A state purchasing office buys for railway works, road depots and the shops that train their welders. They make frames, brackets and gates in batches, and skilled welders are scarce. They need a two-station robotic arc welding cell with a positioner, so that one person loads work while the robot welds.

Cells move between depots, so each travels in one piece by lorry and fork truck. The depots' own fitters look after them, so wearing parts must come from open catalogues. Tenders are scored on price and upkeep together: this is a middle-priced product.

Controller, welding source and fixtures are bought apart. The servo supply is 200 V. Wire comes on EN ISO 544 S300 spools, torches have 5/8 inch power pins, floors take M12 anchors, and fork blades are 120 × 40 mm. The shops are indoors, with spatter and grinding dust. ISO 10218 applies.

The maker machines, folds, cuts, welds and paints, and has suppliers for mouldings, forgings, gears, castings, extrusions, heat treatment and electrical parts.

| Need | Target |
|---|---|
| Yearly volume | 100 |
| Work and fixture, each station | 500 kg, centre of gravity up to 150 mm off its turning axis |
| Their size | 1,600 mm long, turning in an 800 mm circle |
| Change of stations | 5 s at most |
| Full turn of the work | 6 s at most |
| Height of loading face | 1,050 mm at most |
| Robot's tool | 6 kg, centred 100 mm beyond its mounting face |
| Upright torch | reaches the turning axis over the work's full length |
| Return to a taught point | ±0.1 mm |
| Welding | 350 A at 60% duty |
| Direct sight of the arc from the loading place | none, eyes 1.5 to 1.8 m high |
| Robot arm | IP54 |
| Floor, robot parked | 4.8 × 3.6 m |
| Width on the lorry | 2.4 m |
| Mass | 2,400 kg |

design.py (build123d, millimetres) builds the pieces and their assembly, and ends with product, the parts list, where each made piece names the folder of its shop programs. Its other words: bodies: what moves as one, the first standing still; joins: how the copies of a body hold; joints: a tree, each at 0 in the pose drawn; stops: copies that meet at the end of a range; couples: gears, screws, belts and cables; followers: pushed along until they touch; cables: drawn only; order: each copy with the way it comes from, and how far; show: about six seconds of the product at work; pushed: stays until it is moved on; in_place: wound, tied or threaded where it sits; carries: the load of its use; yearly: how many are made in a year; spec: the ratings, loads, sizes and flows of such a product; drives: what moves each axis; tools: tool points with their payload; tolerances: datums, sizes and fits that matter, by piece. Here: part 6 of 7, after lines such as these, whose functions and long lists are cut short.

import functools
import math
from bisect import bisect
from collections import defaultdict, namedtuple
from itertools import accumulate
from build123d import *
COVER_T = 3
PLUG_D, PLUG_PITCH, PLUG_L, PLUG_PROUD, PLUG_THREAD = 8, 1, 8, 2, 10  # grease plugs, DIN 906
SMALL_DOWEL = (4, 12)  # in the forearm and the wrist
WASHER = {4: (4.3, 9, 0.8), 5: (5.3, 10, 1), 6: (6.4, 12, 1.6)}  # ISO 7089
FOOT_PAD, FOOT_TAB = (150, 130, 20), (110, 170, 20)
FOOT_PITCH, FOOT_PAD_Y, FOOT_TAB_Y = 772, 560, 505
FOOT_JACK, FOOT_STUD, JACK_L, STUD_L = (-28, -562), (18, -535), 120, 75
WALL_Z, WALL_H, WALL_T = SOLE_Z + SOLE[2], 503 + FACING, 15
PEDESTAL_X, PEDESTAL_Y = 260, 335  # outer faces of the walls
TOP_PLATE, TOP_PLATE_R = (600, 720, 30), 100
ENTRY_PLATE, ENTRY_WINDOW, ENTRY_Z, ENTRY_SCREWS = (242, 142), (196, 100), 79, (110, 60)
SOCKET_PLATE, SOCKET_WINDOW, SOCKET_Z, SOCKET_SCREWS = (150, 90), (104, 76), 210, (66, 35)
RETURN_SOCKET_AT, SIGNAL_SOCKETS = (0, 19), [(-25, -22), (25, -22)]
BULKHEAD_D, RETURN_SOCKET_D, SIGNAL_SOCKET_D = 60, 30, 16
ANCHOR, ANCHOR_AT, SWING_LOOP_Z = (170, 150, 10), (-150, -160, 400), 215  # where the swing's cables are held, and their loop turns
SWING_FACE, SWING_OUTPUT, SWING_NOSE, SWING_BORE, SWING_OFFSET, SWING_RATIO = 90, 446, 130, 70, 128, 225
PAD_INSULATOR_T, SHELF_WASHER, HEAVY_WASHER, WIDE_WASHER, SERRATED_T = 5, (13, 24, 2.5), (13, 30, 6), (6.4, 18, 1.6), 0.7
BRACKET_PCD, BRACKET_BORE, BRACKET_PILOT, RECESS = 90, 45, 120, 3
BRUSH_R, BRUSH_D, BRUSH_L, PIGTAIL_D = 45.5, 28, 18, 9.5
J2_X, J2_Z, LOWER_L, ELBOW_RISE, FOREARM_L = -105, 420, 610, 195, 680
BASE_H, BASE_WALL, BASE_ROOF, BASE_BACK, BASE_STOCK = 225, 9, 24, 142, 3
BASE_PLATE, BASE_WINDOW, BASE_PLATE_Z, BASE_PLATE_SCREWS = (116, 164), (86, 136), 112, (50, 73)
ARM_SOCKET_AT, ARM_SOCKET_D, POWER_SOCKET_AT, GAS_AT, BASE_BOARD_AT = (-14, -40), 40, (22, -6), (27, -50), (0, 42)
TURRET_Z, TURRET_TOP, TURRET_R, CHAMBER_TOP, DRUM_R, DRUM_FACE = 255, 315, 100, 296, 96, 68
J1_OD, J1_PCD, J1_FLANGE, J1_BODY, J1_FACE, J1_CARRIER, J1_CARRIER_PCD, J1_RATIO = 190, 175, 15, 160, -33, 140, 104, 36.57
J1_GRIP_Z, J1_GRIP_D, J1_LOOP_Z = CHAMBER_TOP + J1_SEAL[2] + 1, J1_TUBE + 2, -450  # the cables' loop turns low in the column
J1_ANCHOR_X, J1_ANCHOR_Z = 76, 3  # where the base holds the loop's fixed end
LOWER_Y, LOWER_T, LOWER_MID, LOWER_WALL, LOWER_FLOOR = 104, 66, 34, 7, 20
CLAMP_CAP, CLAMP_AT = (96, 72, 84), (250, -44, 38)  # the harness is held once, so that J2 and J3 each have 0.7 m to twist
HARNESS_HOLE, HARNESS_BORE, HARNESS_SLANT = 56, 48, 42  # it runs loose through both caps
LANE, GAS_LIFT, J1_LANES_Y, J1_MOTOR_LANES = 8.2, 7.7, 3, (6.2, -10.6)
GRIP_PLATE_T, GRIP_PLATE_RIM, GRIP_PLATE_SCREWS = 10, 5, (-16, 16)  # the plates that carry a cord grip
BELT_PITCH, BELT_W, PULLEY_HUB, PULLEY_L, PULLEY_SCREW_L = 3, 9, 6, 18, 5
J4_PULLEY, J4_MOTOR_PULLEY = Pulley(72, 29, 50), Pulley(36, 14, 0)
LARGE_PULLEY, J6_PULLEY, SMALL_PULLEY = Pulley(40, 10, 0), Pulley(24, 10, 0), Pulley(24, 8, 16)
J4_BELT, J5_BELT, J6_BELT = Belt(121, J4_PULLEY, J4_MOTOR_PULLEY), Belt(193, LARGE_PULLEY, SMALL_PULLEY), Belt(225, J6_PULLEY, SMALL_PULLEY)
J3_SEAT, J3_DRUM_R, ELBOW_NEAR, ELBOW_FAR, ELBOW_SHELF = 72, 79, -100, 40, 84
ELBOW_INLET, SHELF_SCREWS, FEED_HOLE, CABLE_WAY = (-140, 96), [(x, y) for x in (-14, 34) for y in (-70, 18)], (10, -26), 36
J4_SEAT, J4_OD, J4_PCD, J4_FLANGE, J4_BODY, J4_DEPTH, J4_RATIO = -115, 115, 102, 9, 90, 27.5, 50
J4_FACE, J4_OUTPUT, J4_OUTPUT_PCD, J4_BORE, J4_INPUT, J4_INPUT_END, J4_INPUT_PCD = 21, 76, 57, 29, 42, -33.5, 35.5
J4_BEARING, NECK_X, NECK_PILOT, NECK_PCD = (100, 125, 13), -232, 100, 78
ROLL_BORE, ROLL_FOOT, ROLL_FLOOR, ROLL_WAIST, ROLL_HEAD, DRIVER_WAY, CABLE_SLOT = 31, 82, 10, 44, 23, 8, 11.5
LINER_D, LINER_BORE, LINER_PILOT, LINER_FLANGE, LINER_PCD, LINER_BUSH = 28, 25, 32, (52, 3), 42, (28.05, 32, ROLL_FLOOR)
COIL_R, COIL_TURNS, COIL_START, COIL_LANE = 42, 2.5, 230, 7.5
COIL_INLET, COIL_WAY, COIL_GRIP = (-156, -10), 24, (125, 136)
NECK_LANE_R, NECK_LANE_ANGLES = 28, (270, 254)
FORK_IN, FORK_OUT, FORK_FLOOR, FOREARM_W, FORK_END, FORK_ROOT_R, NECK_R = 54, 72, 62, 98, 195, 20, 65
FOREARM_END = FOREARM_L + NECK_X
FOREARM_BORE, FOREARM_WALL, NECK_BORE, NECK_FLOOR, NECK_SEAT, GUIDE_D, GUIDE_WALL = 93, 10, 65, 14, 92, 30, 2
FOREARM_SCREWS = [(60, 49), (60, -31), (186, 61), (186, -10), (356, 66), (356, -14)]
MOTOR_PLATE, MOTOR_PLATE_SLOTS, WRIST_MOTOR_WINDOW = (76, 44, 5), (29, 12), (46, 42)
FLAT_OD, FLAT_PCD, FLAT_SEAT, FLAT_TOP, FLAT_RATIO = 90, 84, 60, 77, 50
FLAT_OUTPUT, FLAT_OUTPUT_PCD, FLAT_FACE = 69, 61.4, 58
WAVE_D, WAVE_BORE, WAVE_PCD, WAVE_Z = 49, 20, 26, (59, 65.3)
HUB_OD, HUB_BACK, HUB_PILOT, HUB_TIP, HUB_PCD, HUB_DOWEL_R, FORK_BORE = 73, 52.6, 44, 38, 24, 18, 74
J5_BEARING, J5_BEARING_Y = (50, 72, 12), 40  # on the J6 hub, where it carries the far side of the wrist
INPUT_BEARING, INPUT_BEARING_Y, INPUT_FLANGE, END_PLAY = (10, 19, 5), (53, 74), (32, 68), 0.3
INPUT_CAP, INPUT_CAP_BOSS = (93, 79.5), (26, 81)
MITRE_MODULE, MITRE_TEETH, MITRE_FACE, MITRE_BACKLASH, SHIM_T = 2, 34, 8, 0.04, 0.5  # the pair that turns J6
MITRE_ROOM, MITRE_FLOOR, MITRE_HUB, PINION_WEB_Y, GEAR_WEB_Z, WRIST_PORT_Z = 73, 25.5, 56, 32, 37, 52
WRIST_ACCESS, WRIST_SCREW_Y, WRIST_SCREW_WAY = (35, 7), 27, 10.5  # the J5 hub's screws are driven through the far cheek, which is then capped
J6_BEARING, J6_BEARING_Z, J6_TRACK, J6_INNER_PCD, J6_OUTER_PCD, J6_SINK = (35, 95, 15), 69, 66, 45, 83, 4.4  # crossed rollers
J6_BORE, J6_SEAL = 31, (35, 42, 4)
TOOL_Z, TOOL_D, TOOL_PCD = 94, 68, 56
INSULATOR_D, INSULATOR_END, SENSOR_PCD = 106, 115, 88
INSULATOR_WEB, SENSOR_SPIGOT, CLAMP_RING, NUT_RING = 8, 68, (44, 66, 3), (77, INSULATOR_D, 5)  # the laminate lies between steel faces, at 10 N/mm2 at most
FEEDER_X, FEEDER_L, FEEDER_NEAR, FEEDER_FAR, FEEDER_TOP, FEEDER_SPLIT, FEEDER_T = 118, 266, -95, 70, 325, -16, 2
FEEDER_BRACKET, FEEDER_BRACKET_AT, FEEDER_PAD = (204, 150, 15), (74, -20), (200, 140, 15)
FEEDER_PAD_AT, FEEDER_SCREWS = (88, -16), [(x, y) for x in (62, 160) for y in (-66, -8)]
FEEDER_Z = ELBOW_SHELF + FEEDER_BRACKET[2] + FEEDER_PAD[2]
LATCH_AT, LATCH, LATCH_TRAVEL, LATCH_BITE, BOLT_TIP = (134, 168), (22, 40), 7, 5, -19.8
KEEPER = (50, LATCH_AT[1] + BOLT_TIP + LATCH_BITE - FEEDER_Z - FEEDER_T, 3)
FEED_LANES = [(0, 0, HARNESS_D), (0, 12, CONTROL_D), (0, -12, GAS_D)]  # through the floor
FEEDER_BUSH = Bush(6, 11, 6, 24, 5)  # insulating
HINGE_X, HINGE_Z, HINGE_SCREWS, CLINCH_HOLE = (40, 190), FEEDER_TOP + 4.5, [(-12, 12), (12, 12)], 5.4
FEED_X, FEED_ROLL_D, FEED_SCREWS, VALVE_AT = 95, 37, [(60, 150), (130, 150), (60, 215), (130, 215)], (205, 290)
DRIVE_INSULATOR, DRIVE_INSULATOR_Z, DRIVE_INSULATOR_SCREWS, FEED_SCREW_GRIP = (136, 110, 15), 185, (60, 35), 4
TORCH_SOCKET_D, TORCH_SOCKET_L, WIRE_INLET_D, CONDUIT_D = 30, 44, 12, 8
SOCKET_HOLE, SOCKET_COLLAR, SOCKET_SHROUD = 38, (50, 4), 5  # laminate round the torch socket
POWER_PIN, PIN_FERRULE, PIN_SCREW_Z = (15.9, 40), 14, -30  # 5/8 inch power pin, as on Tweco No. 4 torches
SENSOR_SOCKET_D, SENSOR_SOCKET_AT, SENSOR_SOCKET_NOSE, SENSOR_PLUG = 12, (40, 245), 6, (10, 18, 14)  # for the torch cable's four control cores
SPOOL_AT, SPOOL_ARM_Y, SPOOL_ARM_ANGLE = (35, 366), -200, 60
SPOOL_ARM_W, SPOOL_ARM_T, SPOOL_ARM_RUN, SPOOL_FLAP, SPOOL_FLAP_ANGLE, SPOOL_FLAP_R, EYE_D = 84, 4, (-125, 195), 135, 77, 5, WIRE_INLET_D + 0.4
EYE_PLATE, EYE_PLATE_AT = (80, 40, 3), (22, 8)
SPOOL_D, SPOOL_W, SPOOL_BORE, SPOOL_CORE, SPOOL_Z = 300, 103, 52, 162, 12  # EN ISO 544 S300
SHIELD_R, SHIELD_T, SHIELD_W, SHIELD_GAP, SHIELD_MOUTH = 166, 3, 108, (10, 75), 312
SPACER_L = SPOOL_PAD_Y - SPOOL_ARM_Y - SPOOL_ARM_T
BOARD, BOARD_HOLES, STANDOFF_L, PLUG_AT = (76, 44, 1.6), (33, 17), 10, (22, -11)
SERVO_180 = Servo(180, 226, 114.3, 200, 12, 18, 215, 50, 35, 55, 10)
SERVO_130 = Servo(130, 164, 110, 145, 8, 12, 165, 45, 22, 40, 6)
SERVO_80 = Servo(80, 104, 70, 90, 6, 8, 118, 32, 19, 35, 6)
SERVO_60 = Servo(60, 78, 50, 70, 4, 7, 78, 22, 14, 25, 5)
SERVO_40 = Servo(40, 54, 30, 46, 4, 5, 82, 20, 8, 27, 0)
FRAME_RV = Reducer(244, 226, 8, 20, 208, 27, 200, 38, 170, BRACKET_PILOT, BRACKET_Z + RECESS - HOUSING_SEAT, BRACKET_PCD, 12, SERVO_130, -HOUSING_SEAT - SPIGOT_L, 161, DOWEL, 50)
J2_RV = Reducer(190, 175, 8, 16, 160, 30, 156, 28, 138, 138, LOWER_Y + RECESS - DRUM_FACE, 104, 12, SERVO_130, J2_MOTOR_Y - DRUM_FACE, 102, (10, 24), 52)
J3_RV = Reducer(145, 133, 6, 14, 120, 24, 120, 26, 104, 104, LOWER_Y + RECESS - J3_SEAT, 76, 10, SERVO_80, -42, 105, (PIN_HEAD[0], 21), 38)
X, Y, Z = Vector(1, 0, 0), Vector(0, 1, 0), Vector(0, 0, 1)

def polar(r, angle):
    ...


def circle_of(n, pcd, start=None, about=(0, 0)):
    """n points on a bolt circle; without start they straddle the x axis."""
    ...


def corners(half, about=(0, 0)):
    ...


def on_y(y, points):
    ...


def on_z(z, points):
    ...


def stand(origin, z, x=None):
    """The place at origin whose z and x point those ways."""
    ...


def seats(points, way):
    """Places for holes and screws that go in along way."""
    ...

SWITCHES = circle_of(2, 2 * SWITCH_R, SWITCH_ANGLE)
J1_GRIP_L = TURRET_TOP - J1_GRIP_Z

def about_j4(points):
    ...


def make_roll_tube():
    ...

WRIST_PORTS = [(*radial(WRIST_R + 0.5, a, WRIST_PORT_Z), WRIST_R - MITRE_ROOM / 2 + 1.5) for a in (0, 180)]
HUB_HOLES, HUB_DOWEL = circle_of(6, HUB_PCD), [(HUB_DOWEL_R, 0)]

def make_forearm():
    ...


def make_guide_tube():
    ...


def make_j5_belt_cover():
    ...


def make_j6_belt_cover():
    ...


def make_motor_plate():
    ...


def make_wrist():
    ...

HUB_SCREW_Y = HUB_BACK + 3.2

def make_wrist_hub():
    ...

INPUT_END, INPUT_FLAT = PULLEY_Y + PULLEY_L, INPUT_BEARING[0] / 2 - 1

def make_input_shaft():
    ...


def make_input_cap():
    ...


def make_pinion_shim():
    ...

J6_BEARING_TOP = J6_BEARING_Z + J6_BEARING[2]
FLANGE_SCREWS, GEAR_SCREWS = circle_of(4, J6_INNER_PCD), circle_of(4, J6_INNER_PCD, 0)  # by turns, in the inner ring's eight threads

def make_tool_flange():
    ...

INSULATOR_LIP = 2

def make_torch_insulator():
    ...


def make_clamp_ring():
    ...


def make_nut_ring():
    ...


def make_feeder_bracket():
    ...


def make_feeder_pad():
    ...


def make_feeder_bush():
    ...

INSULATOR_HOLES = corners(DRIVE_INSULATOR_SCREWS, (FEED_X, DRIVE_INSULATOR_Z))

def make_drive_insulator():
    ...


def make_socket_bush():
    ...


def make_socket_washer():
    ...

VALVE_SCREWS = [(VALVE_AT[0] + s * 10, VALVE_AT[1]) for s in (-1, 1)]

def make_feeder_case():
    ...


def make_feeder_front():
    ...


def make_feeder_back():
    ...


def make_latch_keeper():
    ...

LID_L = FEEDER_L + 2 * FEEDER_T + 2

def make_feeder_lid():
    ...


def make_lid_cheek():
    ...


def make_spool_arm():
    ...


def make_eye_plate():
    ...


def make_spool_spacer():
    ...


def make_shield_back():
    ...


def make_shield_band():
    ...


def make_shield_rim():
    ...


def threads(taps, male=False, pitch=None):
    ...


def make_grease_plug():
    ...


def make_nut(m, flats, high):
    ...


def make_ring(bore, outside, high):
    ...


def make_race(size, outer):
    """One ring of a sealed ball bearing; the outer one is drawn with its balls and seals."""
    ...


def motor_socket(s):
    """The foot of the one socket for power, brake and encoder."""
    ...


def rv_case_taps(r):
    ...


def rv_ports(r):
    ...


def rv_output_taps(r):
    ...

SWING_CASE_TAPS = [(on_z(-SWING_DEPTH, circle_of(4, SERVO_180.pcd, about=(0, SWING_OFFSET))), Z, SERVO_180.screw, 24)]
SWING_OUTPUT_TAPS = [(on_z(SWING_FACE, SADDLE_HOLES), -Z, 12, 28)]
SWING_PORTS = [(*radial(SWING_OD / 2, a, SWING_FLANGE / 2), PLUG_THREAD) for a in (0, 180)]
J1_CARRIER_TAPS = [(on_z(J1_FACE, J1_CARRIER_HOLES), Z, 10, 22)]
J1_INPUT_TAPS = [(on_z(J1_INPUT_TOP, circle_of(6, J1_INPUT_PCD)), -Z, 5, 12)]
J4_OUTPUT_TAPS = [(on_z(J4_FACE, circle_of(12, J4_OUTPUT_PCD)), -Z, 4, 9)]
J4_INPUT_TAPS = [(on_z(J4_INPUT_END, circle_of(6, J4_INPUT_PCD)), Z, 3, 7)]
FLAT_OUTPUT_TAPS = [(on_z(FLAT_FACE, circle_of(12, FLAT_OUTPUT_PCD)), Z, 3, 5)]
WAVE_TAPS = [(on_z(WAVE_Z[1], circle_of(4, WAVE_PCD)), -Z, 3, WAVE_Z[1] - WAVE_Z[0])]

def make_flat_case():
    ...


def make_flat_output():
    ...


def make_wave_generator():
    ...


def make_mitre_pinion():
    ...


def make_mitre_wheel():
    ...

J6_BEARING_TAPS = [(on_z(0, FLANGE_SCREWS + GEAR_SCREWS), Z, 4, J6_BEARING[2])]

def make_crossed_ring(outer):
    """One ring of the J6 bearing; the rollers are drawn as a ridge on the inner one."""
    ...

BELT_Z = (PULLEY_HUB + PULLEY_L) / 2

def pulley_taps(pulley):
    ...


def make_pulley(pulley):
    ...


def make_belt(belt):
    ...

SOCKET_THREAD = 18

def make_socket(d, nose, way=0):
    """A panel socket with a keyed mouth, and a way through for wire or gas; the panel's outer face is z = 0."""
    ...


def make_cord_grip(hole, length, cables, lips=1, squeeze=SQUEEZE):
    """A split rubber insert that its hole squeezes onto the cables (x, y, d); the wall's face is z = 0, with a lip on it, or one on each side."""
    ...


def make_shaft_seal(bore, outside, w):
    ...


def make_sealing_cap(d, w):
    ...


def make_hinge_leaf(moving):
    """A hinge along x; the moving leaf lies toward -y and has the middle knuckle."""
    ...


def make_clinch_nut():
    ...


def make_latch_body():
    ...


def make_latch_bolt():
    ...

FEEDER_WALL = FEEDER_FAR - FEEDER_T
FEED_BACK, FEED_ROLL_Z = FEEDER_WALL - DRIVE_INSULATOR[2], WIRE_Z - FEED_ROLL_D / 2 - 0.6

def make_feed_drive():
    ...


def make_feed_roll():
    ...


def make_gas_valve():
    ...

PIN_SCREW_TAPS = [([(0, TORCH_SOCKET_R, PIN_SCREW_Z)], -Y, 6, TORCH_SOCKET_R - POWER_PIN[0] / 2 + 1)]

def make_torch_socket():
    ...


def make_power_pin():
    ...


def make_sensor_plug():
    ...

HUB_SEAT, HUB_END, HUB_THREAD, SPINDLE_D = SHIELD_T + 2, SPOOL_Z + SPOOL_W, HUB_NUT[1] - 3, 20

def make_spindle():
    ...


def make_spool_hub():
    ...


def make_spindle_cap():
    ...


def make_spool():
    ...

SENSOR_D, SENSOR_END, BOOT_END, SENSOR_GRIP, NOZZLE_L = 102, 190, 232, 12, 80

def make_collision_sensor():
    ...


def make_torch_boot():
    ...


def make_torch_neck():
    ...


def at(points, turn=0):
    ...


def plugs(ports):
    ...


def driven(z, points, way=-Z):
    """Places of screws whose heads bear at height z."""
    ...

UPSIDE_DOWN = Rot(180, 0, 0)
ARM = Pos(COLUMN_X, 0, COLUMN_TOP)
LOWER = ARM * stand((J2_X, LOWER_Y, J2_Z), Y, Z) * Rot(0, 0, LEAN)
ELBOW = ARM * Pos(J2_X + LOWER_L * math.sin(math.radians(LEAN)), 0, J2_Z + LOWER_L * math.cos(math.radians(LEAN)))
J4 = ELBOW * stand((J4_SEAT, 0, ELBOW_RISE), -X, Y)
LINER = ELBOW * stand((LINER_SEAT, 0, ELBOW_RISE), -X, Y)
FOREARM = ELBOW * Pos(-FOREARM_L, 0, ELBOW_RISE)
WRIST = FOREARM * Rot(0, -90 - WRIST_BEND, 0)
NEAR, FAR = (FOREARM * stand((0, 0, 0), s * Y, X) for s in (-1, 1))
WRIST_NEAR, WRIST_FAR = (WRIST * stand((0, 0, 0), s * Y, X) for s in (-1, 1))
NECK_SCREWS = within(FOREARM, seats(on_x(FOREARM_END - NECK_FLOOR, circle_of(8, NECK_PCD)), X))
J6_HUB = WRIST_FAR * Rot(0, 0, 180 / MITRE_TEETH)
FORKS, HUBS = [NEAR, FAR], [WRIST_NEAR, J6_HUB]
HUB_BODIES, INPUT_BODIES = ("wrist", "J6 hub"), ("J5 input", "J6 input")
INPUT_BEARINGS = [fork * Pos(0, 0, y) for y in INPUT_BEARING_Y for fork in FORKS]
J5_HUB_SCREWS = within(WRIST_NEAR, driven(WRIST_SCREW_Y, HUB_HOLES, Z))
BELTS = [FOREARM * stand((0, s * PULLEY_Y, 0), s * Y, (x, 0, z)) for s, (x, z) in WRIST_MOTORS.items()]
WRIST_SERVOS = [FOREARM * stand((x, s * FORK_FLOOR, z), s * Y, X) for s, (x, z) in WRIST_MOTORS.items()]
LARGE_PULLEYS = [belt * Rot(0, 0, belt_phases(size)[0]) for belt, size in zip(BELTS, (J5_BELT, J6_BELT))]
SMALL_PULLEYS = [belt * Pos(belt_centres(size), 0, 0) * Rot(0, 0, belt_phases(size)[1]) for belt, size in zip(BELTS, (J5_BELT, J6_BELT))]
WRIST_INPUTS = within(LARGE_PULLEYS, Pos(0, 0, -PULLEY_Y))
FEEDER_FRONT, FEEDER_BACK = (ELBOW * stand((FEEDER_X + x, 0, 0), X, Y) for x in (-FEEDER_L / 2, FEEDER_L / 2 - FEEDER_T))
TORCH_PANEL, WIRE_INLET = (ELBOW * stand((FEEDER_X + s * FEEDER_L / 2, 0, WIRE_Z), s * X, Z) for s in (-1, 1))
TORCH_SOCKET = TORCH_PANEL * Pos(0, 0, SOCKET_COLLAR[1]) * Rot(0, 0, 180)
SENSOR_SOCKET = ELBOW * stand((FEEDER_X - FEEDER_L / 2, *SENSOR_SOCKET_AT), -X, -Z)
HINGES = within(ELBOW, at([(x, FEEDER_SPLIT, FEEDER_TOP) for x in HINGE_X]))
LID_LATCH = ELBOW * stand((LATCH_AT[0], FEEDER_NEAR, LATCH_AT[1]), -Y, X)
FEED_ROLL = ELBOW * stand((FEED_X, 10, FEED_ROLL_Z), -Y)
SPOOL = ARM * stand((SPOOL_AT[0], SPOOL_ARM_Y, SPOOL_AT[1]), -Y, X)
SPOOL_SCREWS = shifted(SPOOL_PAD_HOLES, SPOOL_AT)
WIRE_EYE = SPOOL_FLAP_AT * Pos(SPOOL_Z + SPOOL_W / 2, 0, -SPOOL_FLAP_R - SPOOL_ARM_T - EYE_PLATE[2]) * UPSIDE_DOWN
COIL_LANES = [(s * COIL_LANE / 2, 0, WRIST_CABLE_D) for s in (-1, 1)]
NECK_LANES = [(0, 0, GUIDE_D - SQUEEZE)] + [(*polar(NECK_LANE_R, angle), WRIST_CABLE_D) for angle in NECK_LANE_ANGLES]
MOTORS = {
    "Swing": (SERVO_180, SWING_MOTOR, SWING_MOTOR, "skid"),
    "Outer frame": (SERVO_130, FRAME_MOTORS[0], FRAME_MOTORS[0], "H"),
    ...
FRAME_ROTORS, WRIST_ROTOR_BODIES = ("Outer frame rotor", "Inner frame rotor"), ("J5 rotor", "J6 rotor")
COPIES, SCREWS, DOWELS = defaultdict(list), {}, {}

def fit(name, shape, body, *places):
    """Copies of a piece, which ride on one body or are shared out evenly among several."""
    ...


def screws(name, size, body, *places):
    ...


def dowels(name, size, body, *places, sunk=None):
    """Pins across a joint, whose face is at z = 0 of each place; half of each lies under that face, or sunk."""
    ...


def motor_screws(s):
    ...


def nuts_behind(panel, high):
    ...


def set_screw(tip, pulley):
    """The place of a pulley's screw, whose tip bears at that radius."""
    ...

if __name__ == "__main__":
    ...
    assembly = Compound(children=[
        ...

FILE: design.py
        *screws("Liner screw", "ISO7380 M4x10", "elbow", LINER, driven(-LINER_FLANGE[1], circle_of(3, LINER_PCD), Z)),  # Liner screw

        *fit("Roll tube", make_roll_tube(), "forearm", J4 * Pos(0, 0, J4_FACE)),  # Roll tube
        *screws("Roll tube screw", "ISO4762 M4x16", "forearm", J4, driven(J4_FACE + ROLL_FLOOR, circle_of(12, J4_OUTPUT_PCD))),  # Roll tube screw
        *fit("Liner bush", make_ring(*LINER_BUSH), "forearm", J4 * Pos(0, 0, J4_FACE)),  # Liner bush
        *fit("Forearm", make_forearm(), "forearm", FOREARM),  # Forearm
        *fit("Neck washer", make_ring(*WASHER[6]), "forearm", NECK_SCREWS),  # Neck washer
        *screws("Neck screw", "ISO4762 M6x25", "forearm", NECK_SCREWS, Pos(0, 0, WASHER[6][2])),  # Neck screw
        *fit("Neck grip", make_cord_grip(NECK_BORE, NECK_FLOOR - RECESS, NECK_LANES, 0), "forearm", FOREARM * stand((FOREARM_END - RECESS, 0, 0), X, Y)),  # Neck grip
        *fit("Guide tube", make_guide_tube(), "forearm", FOREARM * stand((FOREARM_END, 0, 0), -X)),  # Guide tube
        *fit("Fork grommet", make_cord_grip(FOREARM_BORE, FOREARM_WALL, NECK_LANES[:1]), "forearm", FOREARM * stand((FORK_END, 0, 0), -X)),  # Fork grommet
        *fit("Motor plate", make_motor_plate(), "forearm", WRIST_SERVOS),  # Motor plate
        *screws("Motor plate screw", "ISO4762 M4x12", "forearm", WRIST_SERVOS, driven(MOTOR_PLATE[2], corners(MOTOR_PLATE_SLOTS))),  # Motor plate screw
        *screws("Wrist motor screw", "ISO4762 M4x10", "forearm", WRIST_SERVOS, motor_screws(SERVO_40)),  # Wrist motor screw

        *fit("Small pulley", make_pulley(SMALL_PULLEY), WRIST_ROTOR_BODIES, SMALL_PULLEYS),  # Small pulley
        *screws("Small pulley screw", "ISO4026 M3x5", WRIST_ROTOR_BODIES, SMALL_PULLEYS, set_screw(SERVO_40.shaft / 2 - 0.5, SMALL_PULLEY)),  # Small pulley screw
        *fit("Large pulley", make_pulley(LARGE_PULLEY), "J5 input", LARGE_PULLEYS[0]),  # Large pulley
        *fit("J6 pulley", make_pulley(J6_PULLEY), "J6 input", LARGE_PULLEYS[1]),  # J6 pulley
        *screws("Large pulley screw", "ISO4026 M3x5", INPUT_BODIES, LARGE_PULLEYS, set_screw(INPUT_FLAT, LARGE_PULLEY)),  # Large pulley screw
        *fit("J5 belt", make_belt(J5_BELT), "forearm", BELTS[0] * Pos(0, 0, BELT_Z)),  # J5 belt
        *fit("J6 belt", make_belt(J6_BELT), "forearm", BELTS[1] * Pos(0, 0, BELT_Z)),  # J6 belt
        *fit("J5 belt cover", make_j5_belt_cover(), "forearm", NEAR * Pos(0, 0, FORK_OUT)),  # J5 belt cover
        *fit("J6 belt cover", make_j6_belt_cover(), "forearm", FAR * Pos(0, 0, FORK_OUT)),  # J6 belt cover
        *screws("Belt cover screw", "ISO4762 M4x20", "forearm", FOREARM, [seat for s in (-1, 1) for seat in seats(on_y(s * (FORK_OUT + 12), FOREARM_SCREWS), Y * -s)]),  # Belt cover screw
        *fit("Wrist reducer case", make_flat_case(), "forearm", FORKS),  # Wrist reducer case
        *fit("Wrist reducer output", make_flat_output(), HUB_BODIES, HUBS),  # Wrist reducer output
        *fit("Wrist reducer input", make_wave_generator(), INPUT_BODIES, WRIST_INPUTS),  # Wrist reducer input
        *fit("Input shaft", make_input_shaft(), INPUT_BODIES, WRIST_INPUTS),  # Input shaft
        *screws("Input shaft screw", "ISO4762 M3x8", INPUT_BODIES, WRIST_INPUTS, driven(INPUT_FLANGE[1], circle_of(4, WAVE_PCD))),  # Input shaft screw
        *fit("Input bearing outer", make_race(INPUT_BEARING, True), HUB_BODIES + ("forearm",) * 2, INPUT_BEARINGS),  # Input bearing outer
        *fit("Input bearing inner", make_race(INPUT_BEARING, False), INPUT_BODIES * 2, INPUT_BEARINGS),  # Input bearing inner
        *fit("Input cap", make_input_cap(), "forearm", FORKS),  # Input cap
        *screws("Wrist reducer screw", "ISO4762 M3x25", "forearm", FORKS, driven(INPUT_CAP[1], circle_of(12, FLAT_PCD))),  # Wrist reducer screw
        *fit("Wrist hub", make_wrist_hub(), HUB_BODIES, HUBS),  # Wrist hub
        *screws("Wrist hub screw", "ISO4762 M3x6", HUB_BODIES, HUBS, driven(HUB_SCREW_Y, circle_of(12, FLAT_OUTPUT_PCD), Z)),  # Wrist hub screw
        *dowels("Hub dowel", SMALL_DOWEL, HUB_BODIES, HUBS, driven(HUB_TIP, HUB_DOWEL, Z)),  # Hub dowel
        *fit("J5 bearing outer", make_race(J5_BEARING, True), "wrist", FAR * Pos(0, 0, J5_BEARING_Y)),  # J5 bearing outer
        *fit("J5 bearing inner", make_race(J5_BEARING, False), "J6 hub", FAR * Pos(0, 0, J5_BEARING_Y)),  # J5 bearing inner
        *fit("Pinion shim", make_pinion_shim(), "J6 hub", J6_HUB * Pos(0, 0, HUB_TIP - SHIM_T)),  # Pinion shim
        *fit("Mitre pinion", make_mitre_pinion(), "J6 hub", J6_HUB),  # Mitre pinion
        *screws("Pinion screw", "ISO4762 M5x16", "J6 hub", J6_HUB, driven(PINION_WEB_Y, HUB_HOLES, Z)),  # Pinion screw

        *fit("Wrist", make_wrist(), "wrist", WRIST),  # Wrist
        *fit("Wrist washer", make_ring(*WASHER[5]), "wrist", J5_HUB_SCREWS),  # Wrist washer
        *screws("Wrist screw", "ISO4762 M5x20", "wrist", J5_HUB_SCREWS, Pos(0, 0, WASHER[5][2])),  # Wrist screw
        *fit("Sealing cap", make_sealing_cap(*WRIST_ACCESS), "wrist", WRIST_FAR * Pos(0, 0, MITRE_FLOOR - WRIST_ACCESS[1])),  # Sealing cap
        *fit("Wrist plug", make_grease_plug(), "wrist", WRIST, plugs(WRIST_PORTS)),  # Wrist plug
        *fit("J6 seal", make_shaft_seal(*J6_SEAL), "wrist", WRIST * Pos(0, 0, MITRE_FLOOR) * UPSIDE_DOWN),  # J6 seal
        *fit("J6 bearing outer", make_crossed_ring(True), "wrist", WRIST * Pos(0, 0, J6_BEARING_Z)),  # J6 bearing outer
        *fit("J6 bearing inner", make_crossed_ring(False), "torch", WRIST * Pos(0, 0, J6_BEARING_Z)),  # J6 bearing inner
        *screws("J6 bearing screw", "ISO4762 M4x20", "wrist", WRIST, driven(J6_BEARING_TOP - J6_SINK, circle_of(8, J6_OUTER_PCD))),  # J6 bearing screw
        *fit("Mitre wheel", make_mitre_wheel(), "torch", WRIST),  # Mitre wheel
        *screws("Mitre wheel screw", "ISO4762 M4x40", "torch", WRIST, driven(GEAR_WEB_Z, GEAR_SCREWS, Z)),  # Mitre wheel screw
        *fit("Tool flange", make_tool_flange(), "torch", WRIST),  # Tool flange
        *screws("Tool flange screw", "ISO4762 M4x12", "torch", WRIST, driven(TOOL_Z - J6_SINK, FLANGE_SCREWS)),  # Tool flange screw
        *fit("Torch insulator", make_torch_insulator(), "torch", WRIST * Pos(0, 0, TOOL_Z)),  # Torch insulator
        *dowels("Flange dowel", SMALL_DOWEL, "torch", WRIST * Pos(TOOL_PCD / 2, 0, TOOL_Z)),  # Flange dowel
        *dowels("Sensor dowel", SMALL_DOWEL, "torch", WRIST * Pos(SENSOR_PCD / 2, 0, INSULATOR_END)),  # Sensor dowel
        *fit("Nut ring", make_nut_ring(), "torch", WRIST * Pos(0, 0, TOOL_Z - INSULATOR_LIP)),  # Nut ring
        *fit("Clamp ring", make_clamp_ring(), "torch", WRIST * Pos(0, 0, TOOL_Z + INSULATOR_WEB)),  # Clamp ring
        *screws("Insulator screw", "ISO4762 M4x20", "torch", WRIST, driven(TOOL_Z + INSULATOR_WEB + CLAMP_RING[2], circle_of(6, TOOL_PCD))),  # Insulator screw
        *fit("Collision sensor", make_collision_sensor(), "torch", WRIST),  # Collision sensor
        *fit("Torch boot", make_torch_boot(), "torch", WRIST),  # Torch boot
        *fit("Torch neck", make_torch_neck(), "torch", WRIST),  # Torch neck
        *screws("Sensor screw", "ISO4762 M5x35", "torch", WRIST, driven(INSULATOR_END + SENSOR_GRIP, circle_of(4, SENSOR_PCD))),  # Sensor screw

        *fit("Feeder bracket", make_feeder_bracket(), "elbow", ELBOW * Pos(*FEEDER_BRACKET_AT, ELBOW_SHELF)),  # Feeder bracket
        *screws("Feeder bracket screw", "ISO4762 M8x20", "elbow", ELBOW, driven(ELBOW_SHELF + FEEDER_BRACKET[2] - 9, SHELF_SCREWS)),  # Feeder bracket screw
        *fit("Feeder pad", make_feeder_pad(), "elbow", ELBOW * Pos(*FEEDER_PAD_AT, FEEDER_Z - FEEDER_PAD[2])),  # Feeder pad
        *fit("Feeder case", make_feeder_case(), "elbow", ELBOW * Pos(FEEDER_X, 0, FEEDER_Z)),  # Feeder case
        *fit("Feeder front", make_feeder_front(), "elbow", FEEDER_FRONT),  # Feeder front
        *fit("Feeder back", make_feeder_back(), "elbow", FEEDER_BACK),  # Feeder back
        *fit("Latch keeper", make_latch_keeper(), "elbow", ELBOW * stand((LATCH_AT[0], FEEDER_NEAR + FEEDER_T + 0.5 + KEEPER[2], FEEDER_Z + FEEDER_T), -Y, X)),  # Latch keeper
        *fit("Feeder bush", make_feeder_bush(), "elbow", ELBOW, driven(FEEDER_Z + FEEDER_T, FEEDER_SCREWS)),  # Feeder bush
        *fit("Feeder washer", make_ring(*WIDE_WASHER), "elbow", ELBOW, driven(FEEDER_Z + FEEDER_T + FEEDER_BUSH.high, FEEDER_SCREWS)),  # Feeder washer
        *screws("Feeder screw", "ISO7380 M6x35", "elbow", ELBOW, driven(FEEDER_Z + FEEDER_T + FEEDER_BUSH.high + WIDE_WASHER[2], FEEDER_SCREWS)),  # Feeder screw
        *fit("Feeder cord grip", make_cord_grip(CABLE_WAY, 12, FEED_LANES), "elbow", ELBOW * Pos(*FEED_HOLE, FEEDER_Z + FEEDER_T)),  # Feeder cord grip
        *fit("Feed drive", make_feed_drive(), "elbow", ELBOW),  # Feed drive
        *fit("Feed roll", make_feed_roll(), "feed roll", FEED_ROLL),  # Feed roll
        *fit("Gas valve", make_gas_valve(), "elbow", ELBOW),  # Gas valve
        *fit("Drive insulator", make_drive_insulator(), "elbow", ELBOW * stand((FEED_X, FEEDER_WALL, DRIVE_INSULATOR_Z), -Y, X)),  # Drive insulator
        *screws("Feed drive screw", "ISO7380 M5x12", "elbow", ELBOW, seats(on_y(FEED_BACK + FEED_SCREW_GRIP, FEED_SCREWS), -Y)),  # Feed drive screw
        *screws("Feeder wall screw", "ISO7380 M5x12", "elbow", ELBOW, seats(on_y(FEEDER_FAR, INSULATOR_HOLES + VALVE_SCREWS), -Y)),  # Feeder wall screw
        *fit("Socket bush", make_socket_bush(), "elbow", TORCH_PANEL),  # Socket bush
        *fit("Socket washer", make_socket_washer(), "elbow", TORCH_PANEL * nuts_behind(FEEDER_T, SOCKET_COLLAR[1])),  # Socket washer
        *fit("Torch socket", make_torch_socket(), "elbow", TORCH_SOCKET),  # Torch socket
        *fit("Power pin", make_power_pin(), "elbow", TORCH_SOCKET),  # Power pin
        *screws("Power pin screw", "ISO4026 M6x6", "elbow", TORCH_SOCKET * stand((0, POWER_PIN[0] / 2 + 6, PIN_SCREW_Z), Y)),  # Power pin screw
        *fit("Torch socket nut", make_nut(TORCH_SOCKET_D, 34, 6), "elbow", TORCH_PANEL * nuts_behind(FEEDER_T + SOCKET_COLLAR[1], 6)),  # Torch socket nut
        *fit("Sensor socket", make_socket(SENSOR_SOCKET_D, SENSOR_SOCKET_NOSE), "elbow", SENSOR_SOCKET),  # Sensor socket
        *fit("Sensor socket nut", make_nut(SENSOR_SOCKET_D, 18, 6), "elbow", SENSOR_SOCKET * nuts_behind(FEEDER_T, 6)),  # Sensor socket nut
        *fit("Sensor plug", make_sensor_plug(), "elbow", SENSOR_SOCKET),  # Sensor plug
        *fit("Wire inlet", make_socket(WIRE_INLET_D, 14, 5.2), "elbow", WIRE_INLET),  # Wire inlet
        *fit("Wire inlet nut", make_nut(WIRE_INLET_D, 18, 6), "elbow", WIRE_INLET * nuts_behind(FEEDER_T, 6)),  # Wire inlet nut
        *fit("Hinge leaf", make_hinge_leaf(False), "elbow", HINGES),  # Hinge leaf
        *fit("Clinch nut", make_clinch_nut(), "elbow", HINGES, driven(-FEEDER_T, HINGE_SCREWS, Z)),  # Clinch nut
        *screws("Hinge screw", "ISO7380 M4x8", "elbow", HINGES, driven(2, HINGE_SCREWS)),  # Hinge screw
        *fit("Lid leaf", make_hinge_leaf(True), "lid", HINGES),  # Lid leaf
        *fit("Feeder lid", make_feeder_lid(), "lid", ELBOW * stand((FEEDER_X, FEEDER_NEAR, 0), Y, -X)),  # Feeder lid
        *fit("Lid cheek", make_lid_cheek(), "lid", ELBOW, [stand((FEEDER_X + x, 0, 0), X, Y) for x in (-LID_L / 2, LID_L / 2 - FEEDER_T)]),  # Lid cheek
        *fit("Latch body", make_latch_body(), "lid", LID_LATCH),  # Latch body
        *fit("Latch bolt", make_latch_bolt(), "latch", LID_LATCH),  # Latch bolt

        *fit("Spool spacer", make_spool_spacer(), "turret", SPOOL, at(on_z(-SPOOL_ARM_T - SPACER_L, SPOOL_SCREWS))),  # Spool spacer
        *fit("Spool arm", make_spool_arm(), "turret", SPOOL, at([(0, 0, -SPOOL_ARM_T)], SPOOL_ARM_ANGLE)),  # Spool arm
        *fit("Eye plate", make_eye_plate(), "turret", WIRE_EYE * Pos(0, 0, -EYE_PLATE[2])),  # Eye plate
        *fit("Wire eye", make_socket(WIRE_INLET_D, 14, 5.2), "turret", WIRE_EYE),  # Wire eye
        *fit("Wire eye nut", make_nut(WIRE_INLET_D, 18, 6), "turret", WIRE_EYE * nuts_behind(SPOOL_ARM_T + EYE_PLATE[2], 6)),  # Wire eye nut
        *screws("Spool arm screw", "ISO4762 M10x110", "turret", SPOOL, driven(0, SPOOL_SCREWS)),  # Spool arm screw
        *fit("Shield back", make_shield_back(), "turret", SPOOL),  # Shield back
        *fit("Shield band", make_shield_band(), "turret", SPOOL * Pos(0, 0, SHIELD_T)),  # Shield band
        *fit("Shield rim", make_shield_rim(), "turret", SPOOL * Pos(0, 0, SHIELD_T + SHIELD_W)),  # Shield rim
        *fit("Spindle", make_spindle(), "turret", SPOOL),  # Spindle
        *fit("Spool hub", make_spool_hub(), "spool", SPOOL),  # Spool hub
        *screws("Spindle screw", "ISO4762 M10x25", "turret", SPOOL, driven(-SPOOL_ARM_T, [(0, 0)], Z)),  # Spindle screw
        *fit("Wire spool", make_spool(), "spool", SPOOL * Pos(0, 0, SPOOL_Z)),  # Wire spool
        *fit("Spindle cap", make_spindle_cap(), "spool", SPOOL * Pos(0, 0, HUB_END)),  # Spindle cap
    ])


# ---------------------------------------------------------------- product

BLACK, SLATE, WHITE, ORANGE = "#22261f paint", "#a3afbf paint", "#e4ebe6 paint", "#f2571f paint"
BROWN, SILVER, RED, GREEN = "#6e4a24 paint", "#a8b7c6 paint", "#e01418 paint", "#12d024 paint"
STEEL, STRONG, SHEET, C45, GEAR_STEEL = "mild steel S235", "structural steel S355", "steel DC01", "steel C45", "alloy steel 42CrMo4"
TORCH = "through-arm MIG torch 350 A with collision sensor, and rotary power coupling with a 4-way slip ring for it"
WROUGHT, CAST, IRON, LAMINATE = "aluminium 6061-T6", "aluminium A356", "ductile iron", "phenolic laminate"


def made(material, finish, *names):
    return {name: {"folder": name.lower().replace(" ", "_"), "material": material, "finish": finish} for name in names}


def bought(title, material, finish, parts, **words):
    """The pieces of one unit, each with its grams, or with its grams and threads."""
    entry = lambda part: {"grams": part[0], "threads": part[1]} if isinstance(part, tuple) else {"grams": part}
    return {name: {"bought": title, "material": material, "finish": finish, **entry(part), **words} for name, part in parts.items()}


def servo(s, rating, grams):
    title = f"AC servo motor {s.frame} frame, 200 V {rating}, with 24 V spring brake and absolute encoder" + (", and shaft oil seal" if s.frame >= 80 else "")
    return {**bought(title, "steel", BLACK, {f"{part} {s.frame}": round(share * grams) for part, share in (("Stator", 0.6), ("Brake", 0.16), ("Encoder", 0.04))}),
            **bought(title, "steel", "ground steel", {f"Rotor {s.frame}": round(0.2 * grams)})}


def port_threads(ports):
    return threads([([mouth], way, PLUG_D, PLUG_THREAD) for mouth, way, _ in ports], pitch=PLUG_PITCH)


def rv(name, r, size, grams):
    parts = {f"{name} case": (grams[0], threads(rv_case_taps(r)) + port_threads(rv_ports(r))), f"{name} output": (grams[1], threads(rv_output_taps(r))), f"{name} input": grams[2]}
    return bought(f"RV cycloidal reducer size {size}, {r.ratio}:1, with main bearing and seal", "steel", "blackened steel", parts)


def socket(name, title, d, grams, finish="black plastic", material="brass", taps=()):
    pitch = 1.5 if d > 12 else 1
    return {**bought(title, material, finish, {name: (grams, threads([([(0, 0, 0)], -Z, d, SOCKET_THREAD)], True, pitch) + threads(taps))}),
            **bought(f"lock nut M{d} x {pitch}", "brass", "nickel", {name + " nut": (round(d * d / 60), threads([([(0, 0, 0)], Z, d, 8 if d > 40 else 4 if d == 16 else 6)], False, pitch))})}


def cord_grip(name, hole, grams):
    return bought(f"split multi-cable grommet and cord grip for a {hole} mm hole", "rubber", "black rubber", {name: grams}, flexible=True)


def pulley(name, size, form, grams):
    return bought(f"toothed pulley 3M-{size.teeth}-{BELT_W}, bore {size.bore}, {form}", "aluminium 6061", "aluminium", {name: (grams, threads(pulley_taps(size)))})


def timing_belt(name, belt, grams):
    return bought(f"timing belt round-tooth {BELT_PITCH} mm, {BELT_W} wide, endless, {belt.teeth} teeth", "rubber", "black rubber", {name: grams}, flexible=True)


def share(name, part):
    """All copies of a piece, or the k-th of n equal shares."""
    k, n = part or (0, 1)
    return COPIES[name][k * len(COPIES[name]) // n:(k + 1) * len(COPIES[name]) // n]


def seams(name, *others, how="weld"):
    """A join wherever a copy of the first piece touches one of the others."""
    def touch(a, b):
        a, b = ((c.place * c.shape).bounding_box() for c in (a, b))
        return all(lo < hi + 0.5 for lo, hi in zip((*a.min, *b.min), (*b.max, *a.max)))
    return [[a.name, b.name, how] for other in others for a in COPIES[name] for b in COPIES[other] if touch(a, b)]


def toward(place, way):
    return [round(v, 5) for v in (place * Pos(*way)).position - place.position]


def point(place):
    return [round(v, 3) for v in place.position]


def way_in(direction, travel, then):
    """A straight way, or one with a second leg out into the open."""
    return {"path": [list(Vector(direction) * travel), list(then)]} if then else {"from": list(direction), "travel": travel}


def put(*names, way=Z, travel=40, part=None, then=None):
    """Steps for copies that come along their own way; several names are the parts of one unit."""
    steps = defaultdict(list)
    for unit in zip(*[share(name, part) for name in names]):
        steps[tuple(toward(unit[0].place, way))] += [copy.name for copy in unit]
    return [{"put": copies, **way_in(direction, travel, then)} for direction, copies in steps.items()]


def drive_in(*names, part=None, sunk=0, then=None):
    return [step for name in names if name in SCREWS for step in put(name, travel=int(SCREWS[name].split("x")[1]) + sunk + 20, part=part, then=then)]


def motor(s, part=None, travel=70):
    return put(*[f"{piece} {s.frame}" for piece in ("Stator", "Rotor", "Brake", "Encoder")], way=-Z, travel=travel, part=part)


def aside(name, way, travel, *steps, then=None):
    """A group that is built on the bench and then fitted."""
    return [{"group": name, "steps": sum(steps, [])}, {"put": ["@" + name], **way_in(way, travel, then)}]


def panel_mount(*names):
    return [step for name in names for step in put(name, travel=25) + put(name + " nut", way=-Z, travel=20)]


def board_mount(k):
    return put("Standoff", way=-Z, travel=12, part=(k, 2)) + put("Backup board", part=(k, 2)) + drive_in("Board screw", part=(k, 2))


def earth(k, then=None):
    return [step for name in ("Earth lug", "Earth washer", "Earth screw") for step in put(name, travel=70, part=(k, 2), then=then)]


def wrist_drive(k):
    """A flat reducer with its hub, its shaft and its cap. The J5 bearing is pressed on J6's hub while an anvil still reaches that through the wave generator's bore."""
    mine, outward, bearing = (k, 2), Y * (2 * k - 1), ("Input bearing outer", "Input bearing inner")
    return (put("Wrist reducer case", "Wrist reducer output", "Wrist reducer input", part=mine)
            + aside(f"hub {k + 1}", -outward, 30, put("Wrist hub", part=mine), put("Hub dowel", part=mine)) + drive_in("Wrist hub screw", part=mine)
            + (put("J5 bearing outer", "J5 bearing inner", way=-Z) if k else [])
            + put(*bearing, part=(k, 4)) + put("Input shaft", part=mine) + drive_in("Input shaft screw", part=mine)
            + aside(f"input cap {k + 1}", outward, 30, put("Input cap", part=mine), put(*bearing, way=-Z, part=(k + 2, 4))))


def hinge(name, on, moves, place, limits=None, way=Z, **words):
    return {"name": name, "type": "hinge", "on": on, "moves": moves, "at": point(place), "axis": toward(place, way), **({"range": limits} if limits else {}), **words}


def geared(follows, drive, ratio, *between):
    return {"follows": follows, "drive": drive, "ratio": ratio, "between": list(between), "unit": True}


def driven_by(joint, s, copy, rated, peak, speed, **words):
    return {"joint": joint, "by": [f"Stator {s.frame}-{copy}", f"Rotor {s.frame}-{copy}"], "rated": rated, "peak": peak, "speed": speed, "brake": True, **words}


def held_close(datums, *rounds):
    """The face on which a piece seats and its register, and its close diameters as a point on the axis, d, band and the zone that the axis lies in."""
    return {"general": "ISO 2768-mK", "datums": [list(at) for at in datums],
            "features": [{"at": list(at), "d": d, "size": band, "ra": 0.8, **({"position": zone[0]} if zone else {})} for at, d, band, *zone in rounds]}


def arm(*angles):
    return {f"J{k}": angle for k, angle in enumerate(angles, 1)}


def run(body, place, *stations):
    """Points of a cable, each with its direction, given about a place on that body."""
    return [[body, point(place * Pos(*p)), toward(place, Vector(way).normalized())] for p, way in stations]


def plug(axis, way):
    """The end of a cable in the angled plug of that motor; way is in the product's frame."""
    s, place, _, body = MOTORS[axis]
    middle = (place * Pos(motor_socket(s) - Z * (0.05 * s.frame + 3))).position
    return run(body, Location(), (middle - Vector(way) * 0.085 * s.frame, way))


def cable(d, *runs, finish="black rubber"):
    return {"d": d, "finish": finish, "through": sum(runs, [])}


def through_swing(start, x, y):
    """From the pedestal's front plates through the anchor, down in a loop and up the gearhead's bore: 1.03 m twist through half a turn."""
    (ax, ay, az), bend = ANCHOR_AT, -ANCHOR_AT[0] / 2
    return (run("skid", Location(), ((-x * 0.4, -PEDESTAL_Y + 15, start), Y), ((ax - x, ay - ANCHOR[2], az + y), Y), ((ax - x, -bend, az + y), Y), ((ax - x, y, az - bend), -Z), ((ax - x, y, SWING_LOOP_Z + bend), -Z),
                ((-bend, y, SWING_LOOP_Z - x), X), ((x, y, SWING_LOOP_Z + bend), Z), ((x, y, 620), Z)) + run("H", Location(), ((x, y, 840), Z)))


def through_j1(start, x, y):
    """From the connector plate down through the grip in the base, round a loop that hangs in the column and up the lined tube: 1.28 m twist through 165 degrees."""
    down = J1_ANCHOR_X - x
    return (run("skid", ARM, ((BASE_BACK - 15, *start), -X), ((down, y, J1_ANCHOR_Z + J1_GRIP_L), -Z), ((down, y, -25), -Z), ((85 - x, y, J1_LOOP_Z + 75), -Z), ((10, y, J1_LOOP_Z + x), -X),
                ((x - 65, y, J1_LOOP_Z + 75), Z), ((x, y, -40), Z), ((x, y, 215), Z)) + run("turret", ARM, ((x, y, TURRET_TOP + 2), Z)))


def to_elbow(side, lift=0):
    """A lane from the turret through the lower arm into the elbow: side -1 or 1, or lifted off the middle of those two.
    It is laid untwisted in the middle of each range, and held only at its ends and at the anchor: J2 twists 0.67 m through 105 degrees, J3 0.73 m through 127."""
    def lane(body, place, *stations):
        """Each station is a point, its direction, and the direction across the lanes."""
        return run(body, place, *[(Vector(p) + across * side * LANE + Vector(way).normalized().cross(across) * lift, way) for p, way, across in stations])

    (x, z), (ax, ay, az), cap = ELBOW_INLET, CLAMP_AT, LOWER_T + COVER_T / 2
    dive, rise = ((math.sin(math.radians(HARNESS_SLANT)), 0, s * math.cos(math.radians(HARNESS_SLANT))) for s in (-1, 1))
    return (lane("turret", ARM, ((0, 55, 363), Y, -X), ((0, 130, 352), (0, 1, -0.15), -X), ((-5, 195, 348), Y, -X), ((-70, 255, 372), (-0.85, 0, 0.5), -Y))
            + lane("lower arm", LOWER, ((-16, 0, 110), (0.2, 0, -1), Y), ((0, 0, cap), dive, Y), ((56, -3, 45.5), (1, -0.12, -0.12), Y), *[((ax + s * GRIP_PLATE_T, ay, az), X, Y) for s in (-1, 1)],
                   ((400, -31, az), (1, 0.15, 0), Y), ((LOWER_L - 56, -3, 44), (1, 0.1, 0.1), Y), ((LOWER_L, 0, cap), rise, Y))
            + lane("elbow", ELBOW, ((-30, 250, 62), (-0.9, 0, 0.4), Y), ((x, 150, z), -Y, -X), ((x, 28, z), -Y, -X)))


def through_floor(lane):
    """Stations below and above the feeder's cord grip."""
    return [((FEED_HOLE[0] + FEED_LANES[lane][0], FEED_HOLE[1] + FEED_LANES[lane][1], z), Z) for z in (ELBOW_SHELF, FEEDER_Z + 6)]


def into_lug(body, place, lug):
    return run(body, place, ((lug.reach, 0, lug.barrel / 2), -X))


def to_forearm(k):
    """From the elbow's junction up through the coil's grip, clockwise round the roll tube's waist, and through its head to the grip in the forearm's neck; k is the lane."""
    x, y, lead, outlet = COIL_INLET[0] + COIL_LANES[k][0], COIL_INLET[1], 2 * COIL_LANE, about_j4([NECK_LANES[k + 1][:2]])[0]

    def coil(along, r, angle, slope):
        return (along, *about_j4([polar(r, angle)])[0]), (-slope, *polar(1, angle - 90))

    quarters = [coil(x - lead * n / 4, COIL_R, COIL_START - 90 * n, lead / (math.tau * COIL_R)) for n in range(round(4 * COIL_TURNS) + 1)]
    return (run("elbow", ELBOW, (JUNCTION, (-0.5, -0.9, 0.1)), *[((x, y, z), Z) for z in (COIL_GRIP[0] + 3, COIL_GRIP[1])], *quarters[:5])
            + run("forearm", ELBOW, *quarters[5:], coil(NECK_X + 26, NECK_LANE_R + 4, NECK_LANE_ANGLES[k] + 24, 0.5), *[((end, *outlet), -X) for end in (NECK_X + 3, NECK_X - NECK_FLOOR - 3)]))


JUNCTION = (ELBOW_INLET[0] + LANE, 28, ELBOW_INLET[1])  # where the harness branches, inside the elbow
ENTRY_AT, RETURN_AT, SIGNAL_AT = WALL_Z + ENTRY_Z, WALL_Z + SOCKET_Z + RETURN_SOCKET_AT[1], WALL_Z + SOCKET_Z + SIGNAL_SOCKETS[0][1]
ARM_START, WELD_START, GAS_START = ((y, BASE_PLATE_Z + z) for y, z in (ARM_SOCKET_AT, POWER_SOCKET_AT, GAS_AT))
BOARD_PLUG = (*PLUG_AT, STANDOFF_L + BOARD[2] + 6)
SEAM = [(7.5, -9, -27.5, 25.5, 38, 10), (-14, -12.5, -23.5, 21.5, 29, 10), (-31, -23, -14.5, 17.5, 25, 9.5), (-44, -37.5, -0.5, 14.5, 22.5, 9)]  # along the frame's near side

product = {
    "name": "Two-station robotic arc welding cell with H positioner",
    "yearly": 100,
    "pieces": {
        **made(STEEL, BLACK, "Side rail", "End rail", "Cross tube", "Fork tube", "Column bearer", "Deck", "Column pad", "Pedestal pad", "Foot tab", "Foot pad", "Column foot", "Column tube", "Column head",
               "Drive housing", "Idler housing", "Bracket", "Bracket shelf", "Clamp plate", "Connector plate", "Spool spacer"),
        **made(STEEL, SLATE, "Pedestal sole", "Front wall", "Rear wall", "Side wall", "Rib", "Lifting rib", "Top plate", "Cable anchor", "Stop lug"),
        **made(STEEL, WHITE, "Saddle", "Swing striker", "Centre beam", "Saddle gusset", "Beam flange", "Beam pad", "End beam"),
        **made(STEEL, ORANGE, "Board cover", "Side cover", "Entry plate", "Socket plate", "Oval cover", "Beam cover", "Guard rail", "Guard stub", "Stub plate", "Frame side", "Frame end"),
        **made(STEEL, BROWN, "Side strip", "End strip", "Drive pad", "Idler pad"),
        **made(STEEL, RED, "Station dog"),
        **made(STEEL, GREEN, "Spool arm"),
        **made(STEEL, "zinc steel", "Motor plate", "J4 motor plate", "J1 anchor", "Idler spacer", "Stop slider", "Clamp ring", "Nut ring"),
        **made(STRONG, BLACK, "J2 stop ring", "J3 stop ring"),
        **made(STRONG, "zinc steel", "Shoulder load ring", "Elbow load ring"),
        **made(SHEET, WHITE, "Motor hood", "Beam skirt"),
        **made(SHEET, BLACK, "Feeder case", "Feeder front", "Feeder back", "Latch keeper"),
        **made(SHEET, RED, "Feeder lid", "Lid cheek"),
        **made(C45, "steel", "Idler shaft", "J1 cable tube", "Wrist hub", "Input shaft", "Tool flange"),
        **made(GEAR_STEEL, "steel", "J1 wheel", "J1 pinion", "Stop rod"),
        **made(IRON, BLACK, "Arm base", "Turret"),
        **made(CAST, ORANGE, "End cap"),
        **made(CAST, SILVER, "Lower arm", "Elbow", "Forearm", "Wrist"),

        **made(WROUGHT, SILVER, "Gear case", "Gear lid", "J5 belt cover", "J6 belt cover", "Shoulder cap", "Elbow cap", "Clamp cap", "Corner plate", "Tee plate"),
        **made(WROUGHT, "aluminium", "Roll tube", "Guide tube", "Cable liner", "Input cap", "Harness anchor"),
        **made("stainless steel 304", "steel", "Pinion shim"),
        **made(WROUGHT, BLACK, "Feeder bracket"),
        **made("aluminium 6063-T6", "#141614 paint", "Screen rail", "Screen post"),
        **made("PA12", SILVER, "Elbow cover"),
        **made("PC", "#77706f clear", "Screen pane", "Shield back", "Shield band", "Shield rim"),
        **made(LAMINATE, "black plastic", "Brush holder", "Bearing sleeve", "Bearing cap", "Pad insulator", "Shelf bush", "Torch insulator", "Feeder pad", "Feeder bush",
               "Drive insulator", "Socket bush", "Socket washer", "Eye plate"),
        "Clamp insulator": made(LAMINATE, "black plastic", "Pad insulator")["Pad insulator"],
        "Column cover": made(STEEL, BLACK, "Beam cover")["Beam cover"],
        **made("brass C360", "brass", "Return ring"),
        **made("copper", "copper", "Brush strap"),
        **bought("compression spring, wire 1.25, mean diameter 16, free length 45, 5.5 coils", "spring steel", "steel", {"Brush spring": 3.6}),
        **made("FR4", "green plastic", "Backup board"),
        "Foot tab": {**made(STEEL, BLACK, "Foot tab")["Foot tab"], "threads": threads([([(FOOT_JACK[0], FOOT_JACK[1] + FOOT_TAB_Y, 0)], Z, 20, FOOT_TAB[2])])},
        "Foot pad": {**made(STEEL, BLACK, "Foot pad")["Foot pad"], "threads": threads([([(FOOT_STUD[0], FOOT_STUD[1] + FOOT_PAD_Y, 0)], Z, 12, FOOT_PAD[2])])},
        "Top plate": {**made(STEEL, SLATE, "Top plate")["Top plate"], "threads": threads([(on_z(0, SWITCHES), Z, 12, TOP_PLATE[2])], pitch=1)},
        **{name: {"bought": size} for name, size in (SCREWS | DOWELS).items()},
        "Jack screw": {"bought": f"ISO4026 M20x{JACK_L}", "finish": "blackened steel"},
        "Foot stud": {"bought": f"ROD M12x{STUD_L}", "finish": "blackened steel"},
        "Foot nut": {"bought": "ISO4032 M12", "finish": "blackened steel"},
        "Jack nut": {"bought": "ISO4032 M20", "finish": "blackened steel"},
        "J4 plate washer": {"bought": "ISO7089 M4"},
        "Wrist washer": {"bought": "ISO7089 M5"},
        "Holder washer": {"bought": "ISO7089 M6"},
        "Neck washer": {"bought": "ISO7089 M6"},
        "Lug washer": {"bought": "ISO7089 M10"},
        "Brush lug washer": {"bought": "ISO7089 M8"},
        "Drive shelf washer": {"bought": "ISO7089 M12"},
        "Switch nut": {"bought": "ISO4035 M12x1"},
        "Standoff": {"bought": f"STANDOFF M3x{STANDOFF_L}"},
        "Clinch nut": {"bought": "CLINCH M4"},
        "Input bearing outer": {"bought": "BEARING 6800"},
        "Input bearing inner": {"bought": "BEARING 6800"},
        **servo(SERVO_180, "3 kW 14.3 Nm", 17500),
        **servo(SERVO_130, "1.5 kW 7.2 Nm", 9200),
        **servo(SERVO_80, "750 W 2.4 Nm", 3100),
        **servo(SERVO_60, "200 W 0.64 Nm", 1300),
        **servo(SERVO_40, "100 W 0.32 Nm", 620),
        **rv("Frame reducer", FRAME_RV, 110, (7300, 9600, 480)),
        **rv("J2 reducer", J2_RV, 60, (3600, 5300, 350)),
        **rv("J3 reducer", J3_RV, 20, (2100, 2300, 250)),
        **bought("relieved locating pin DIN 6321 C 8 x 10, hardened and ground, head g6, shank n6", "steel", "ground steel", {"Elbow dowel": 5}),
        **bought(f"hollow RV gearhead reducer size 320, {SWING_RATIO}:1, with main bearing, seal and motor flange", "steel", "blackened steel",
                 {"Swing gearhead case": (68000, threads(SWING_CASE_TAPS) + port_threads(SWING_PORTS)), "Swing gearhead output": (52000, threads(SWING_OUTPUT_TAPS)), "Swing gearhead input": 850}),
        **bought(f"hollow RV cycloidal reducer size 27, {J1_RATIO}:1, with main bearing and seal", "steel", "blackened steel",
                 {"J1 reducer case": 3300, "J1 reducer carrier": (4500, threads(J1_CARRIER_TAPS)), "J1 reducer input": (700, threads(J1_INPUT_TAPS))}),
        **bought(f"hollow strain wave reducer size 25, {J4_RATIO}:1, with crossed roller bearing", "steel", "steel",
                 {"J4 reducer case": 750, "J4 reducer output": (600, threads(J4_OUTPUT_TAPS)), "J4 reducer input": (230, threads(J4_INPUT_TAPS))}),
        **bought(f"flat strain wave reducer size 20, {FLAT_RATIO}:1, with crossed roller bearing and seal", "steel", "steel",
                 {"Wrist reducer case": 270, "Wrist reducer output": (190, threads(FLAT_OUTPUT_TAPS)), "Wrist reducer input": (60, threads(WAVE_TAPS))}),
        **bought(f"straight mitre gear, module {MITRE_MODULE}, {MITRE_TEETH} teeth, case-hardened and ground, finished as a flanged pinion", "steel", "steel", {"Mitre pinion": 200}),
        **bought(f"straight mitre gear, module {MITRE_MODULE}, {MITRE_TEETH} teeth, case-hardened and ground, finished to bore {J6_BEARING[0]}", "steel", "steel", {"Mitre wheel": 420}),
        **bought("bolted crossed roller bearing 35 x 95 x 15, sealed, static 22.3 kN", "bearing steel", "ground steel", {"J6 bearing outer": 371, "J6 bearing inner": (249, threads(J6_BEARING_TAPS))}),
        **bought("toroidal roller bearing C4013, 65 x 100 x 35, clearance C3, sealed", "bearing steel", "ground steel", {"Idler bearing outer": 700, "Idler bearing inner": 350}),
        **bought("thin section bearing 100 x 125 x 13, radial, sealed, 18.3 kN", "bearing steel", "ground steel", {"J4 bearing outer": 180, "J4 bearing inner": 127}),
        **bought("thin section bearing 50 x 72 x 12, radial, sealed, 14.5 kN", "bearing steel", "ground steel", {"J5 bearing outer": 80, "J5 bearing inner": 52}),
        **bought("rotary shaft seal 40 x 52 x 7, type A, nbr", "rubber", "black rubber", {"J1 seal": 11}),
        **bought("rotary shaft seal 36 x 52 x 7, type A, fkm", "rubber", "black rubber", {"Housing seal": 13}),
        **bought("rotary shaft seal 36 x 52 x 7, type A, fkm", "rubber", "black rubber", {"J2 seal": 13}),
        **bought("rotary shaft seal 35 x 42 x 4, type G, nbr", "rubber", "black rubber", {"J6 seal": 3}),
        **bought("sealing cap 35 x 7 for a gearbox bore, nbr on steel", "rubber", "black rubber", {"Sealing cap": 7}),
        **bought("bonded seal M10, 10.7 x 16 x 1.5, nitrile, 400 bar", "mild steel", "zinc steel", {"Bonded seal": 1}),
        **bought("taper screw plug DIN906 M8x1, steel, hexagon socket 4", "mild steel", "zinc steel",
                 {f"{name} plug": (2.4, threads([([(0, 0, 0)], -Z, PLUG_D, PLUG_L)], True, PLUG_PITCH)) for name in ("Gearhead", "Housing", "Turret", "J3", "Wrist")}),
        **bought(f"copper-graphite earthing brush {BRUSH_D} x {BRUSH_L}, 90% metal, 250 A, with 50 mm2 braid", "copper", "copper", {"Brush": 70}),
        **pulley("Small pulley", SMALL_PULLEY, "short hub", 14),
        **pulley("Large pulley", LARGE_PULLEY, "no hub", 33),
        **pulley("J6 pulley", J6_PULLEY, "no hub", 10),
        **pulley("J4 motor pulley", J4_MOTOR_PULLEY, "no hub, keyway 5", 24),
        **bought(f"toothed pulley 3M-{J4_PULLEY.teeth}-{BELT_W} without flanges, finished to bore {J4_PULLEY.bore} with six screw holes", "aluminium 6061", "aluminium", {"J4 pulley": 100}),
        **timing_belt("J4 belt", J4_BELT, 8),
        **timing_belt("J5 belt", J5_BELT, 12),
        **timing_belt("J6 belt", J6_BELT, 14),
        **bought("T-slot nut for profile, slot 8, M6, drop-in with ball, steel", "mild steel", "zinc steel", {"Rail nut": (14, threads([([(0, 0, 1.2)], -Z, 6, 7.6)]))}),
        **bought("T-slot nut for profile, slot 8, M6, drop-in with ball, steel", "mild steel", "zinc steel", {"Post nut": (14, threads([([(0, 0, 1.2)], -Z, 6, 7.6)]))}),
        **bought("die-cast angle bracket 80 x 80 for 40 mm profile", "aluminium", WHITE, {"Angle bracket": 125}),
        **socket("Bulkhead connector", "circular connector, shell 40, 35 poles, 500 V 46 A", BULKHEAD_D, 220, material="aluminium"),
        **socket("Return socket", "insulated welding cable panel socket 70-95, 500 A", RETURN_SOCKET_D, 230, "#5a5f5c plastic"),
        **socket("Signal socket", "circular connector 16 mm, 4 poles, 24 V", SIGNAL_SOCKET_D, 18),
        **socket("Arm connector", "circular hybrid connector M40, 250 V 25 A, with cable clamp", ARM_SOCKET_D, 110, material="aluminium"),
        **socket("Welding socket", "insulated welding cable panel socket 50-70, 400 A", RETURN_SOCKET_D, 160),
        **socket("Gas coupling", "bulkhead quick coupling for shielding gas", SIGNAL_SOCKET_D, 40, "brass"),
        **socket("Torch socket", "torch adapter for a 5/8 inch power pin, 400 A, with cable terminal and gas nipple", TORCH_SOCKET_D, 190, "brass", taps=PIN_SCREW_TAPS),
        **bought("power pin 5/8 inch, with gas seals, crimped on the torch cable, whose four control cores leave its insulated ferrule as a pigtail", "brass", "black plastic", {"Power pin": 85}),
        **socket("Sensor socket", "insulated push-pull circular connector 12 mm, 4 poles, 24 V", SENSOR_SOCKET_D, 6, material="PA6"),
        **bought("angled push-pull plug, 4 poles, 24 V, on the torch cable's pigtail", "PA6", "black plastic", {"Sensor plug": 4}),
        **socket("Wire inlet", "insulating quick coupling for wire conduit", WIRE_INLET_D, 5, material="PA6"),
        **socket("Wire eye", "insulating quick coupling for wire conduit", WIRE_INLET_D, 5, material="PA6"),
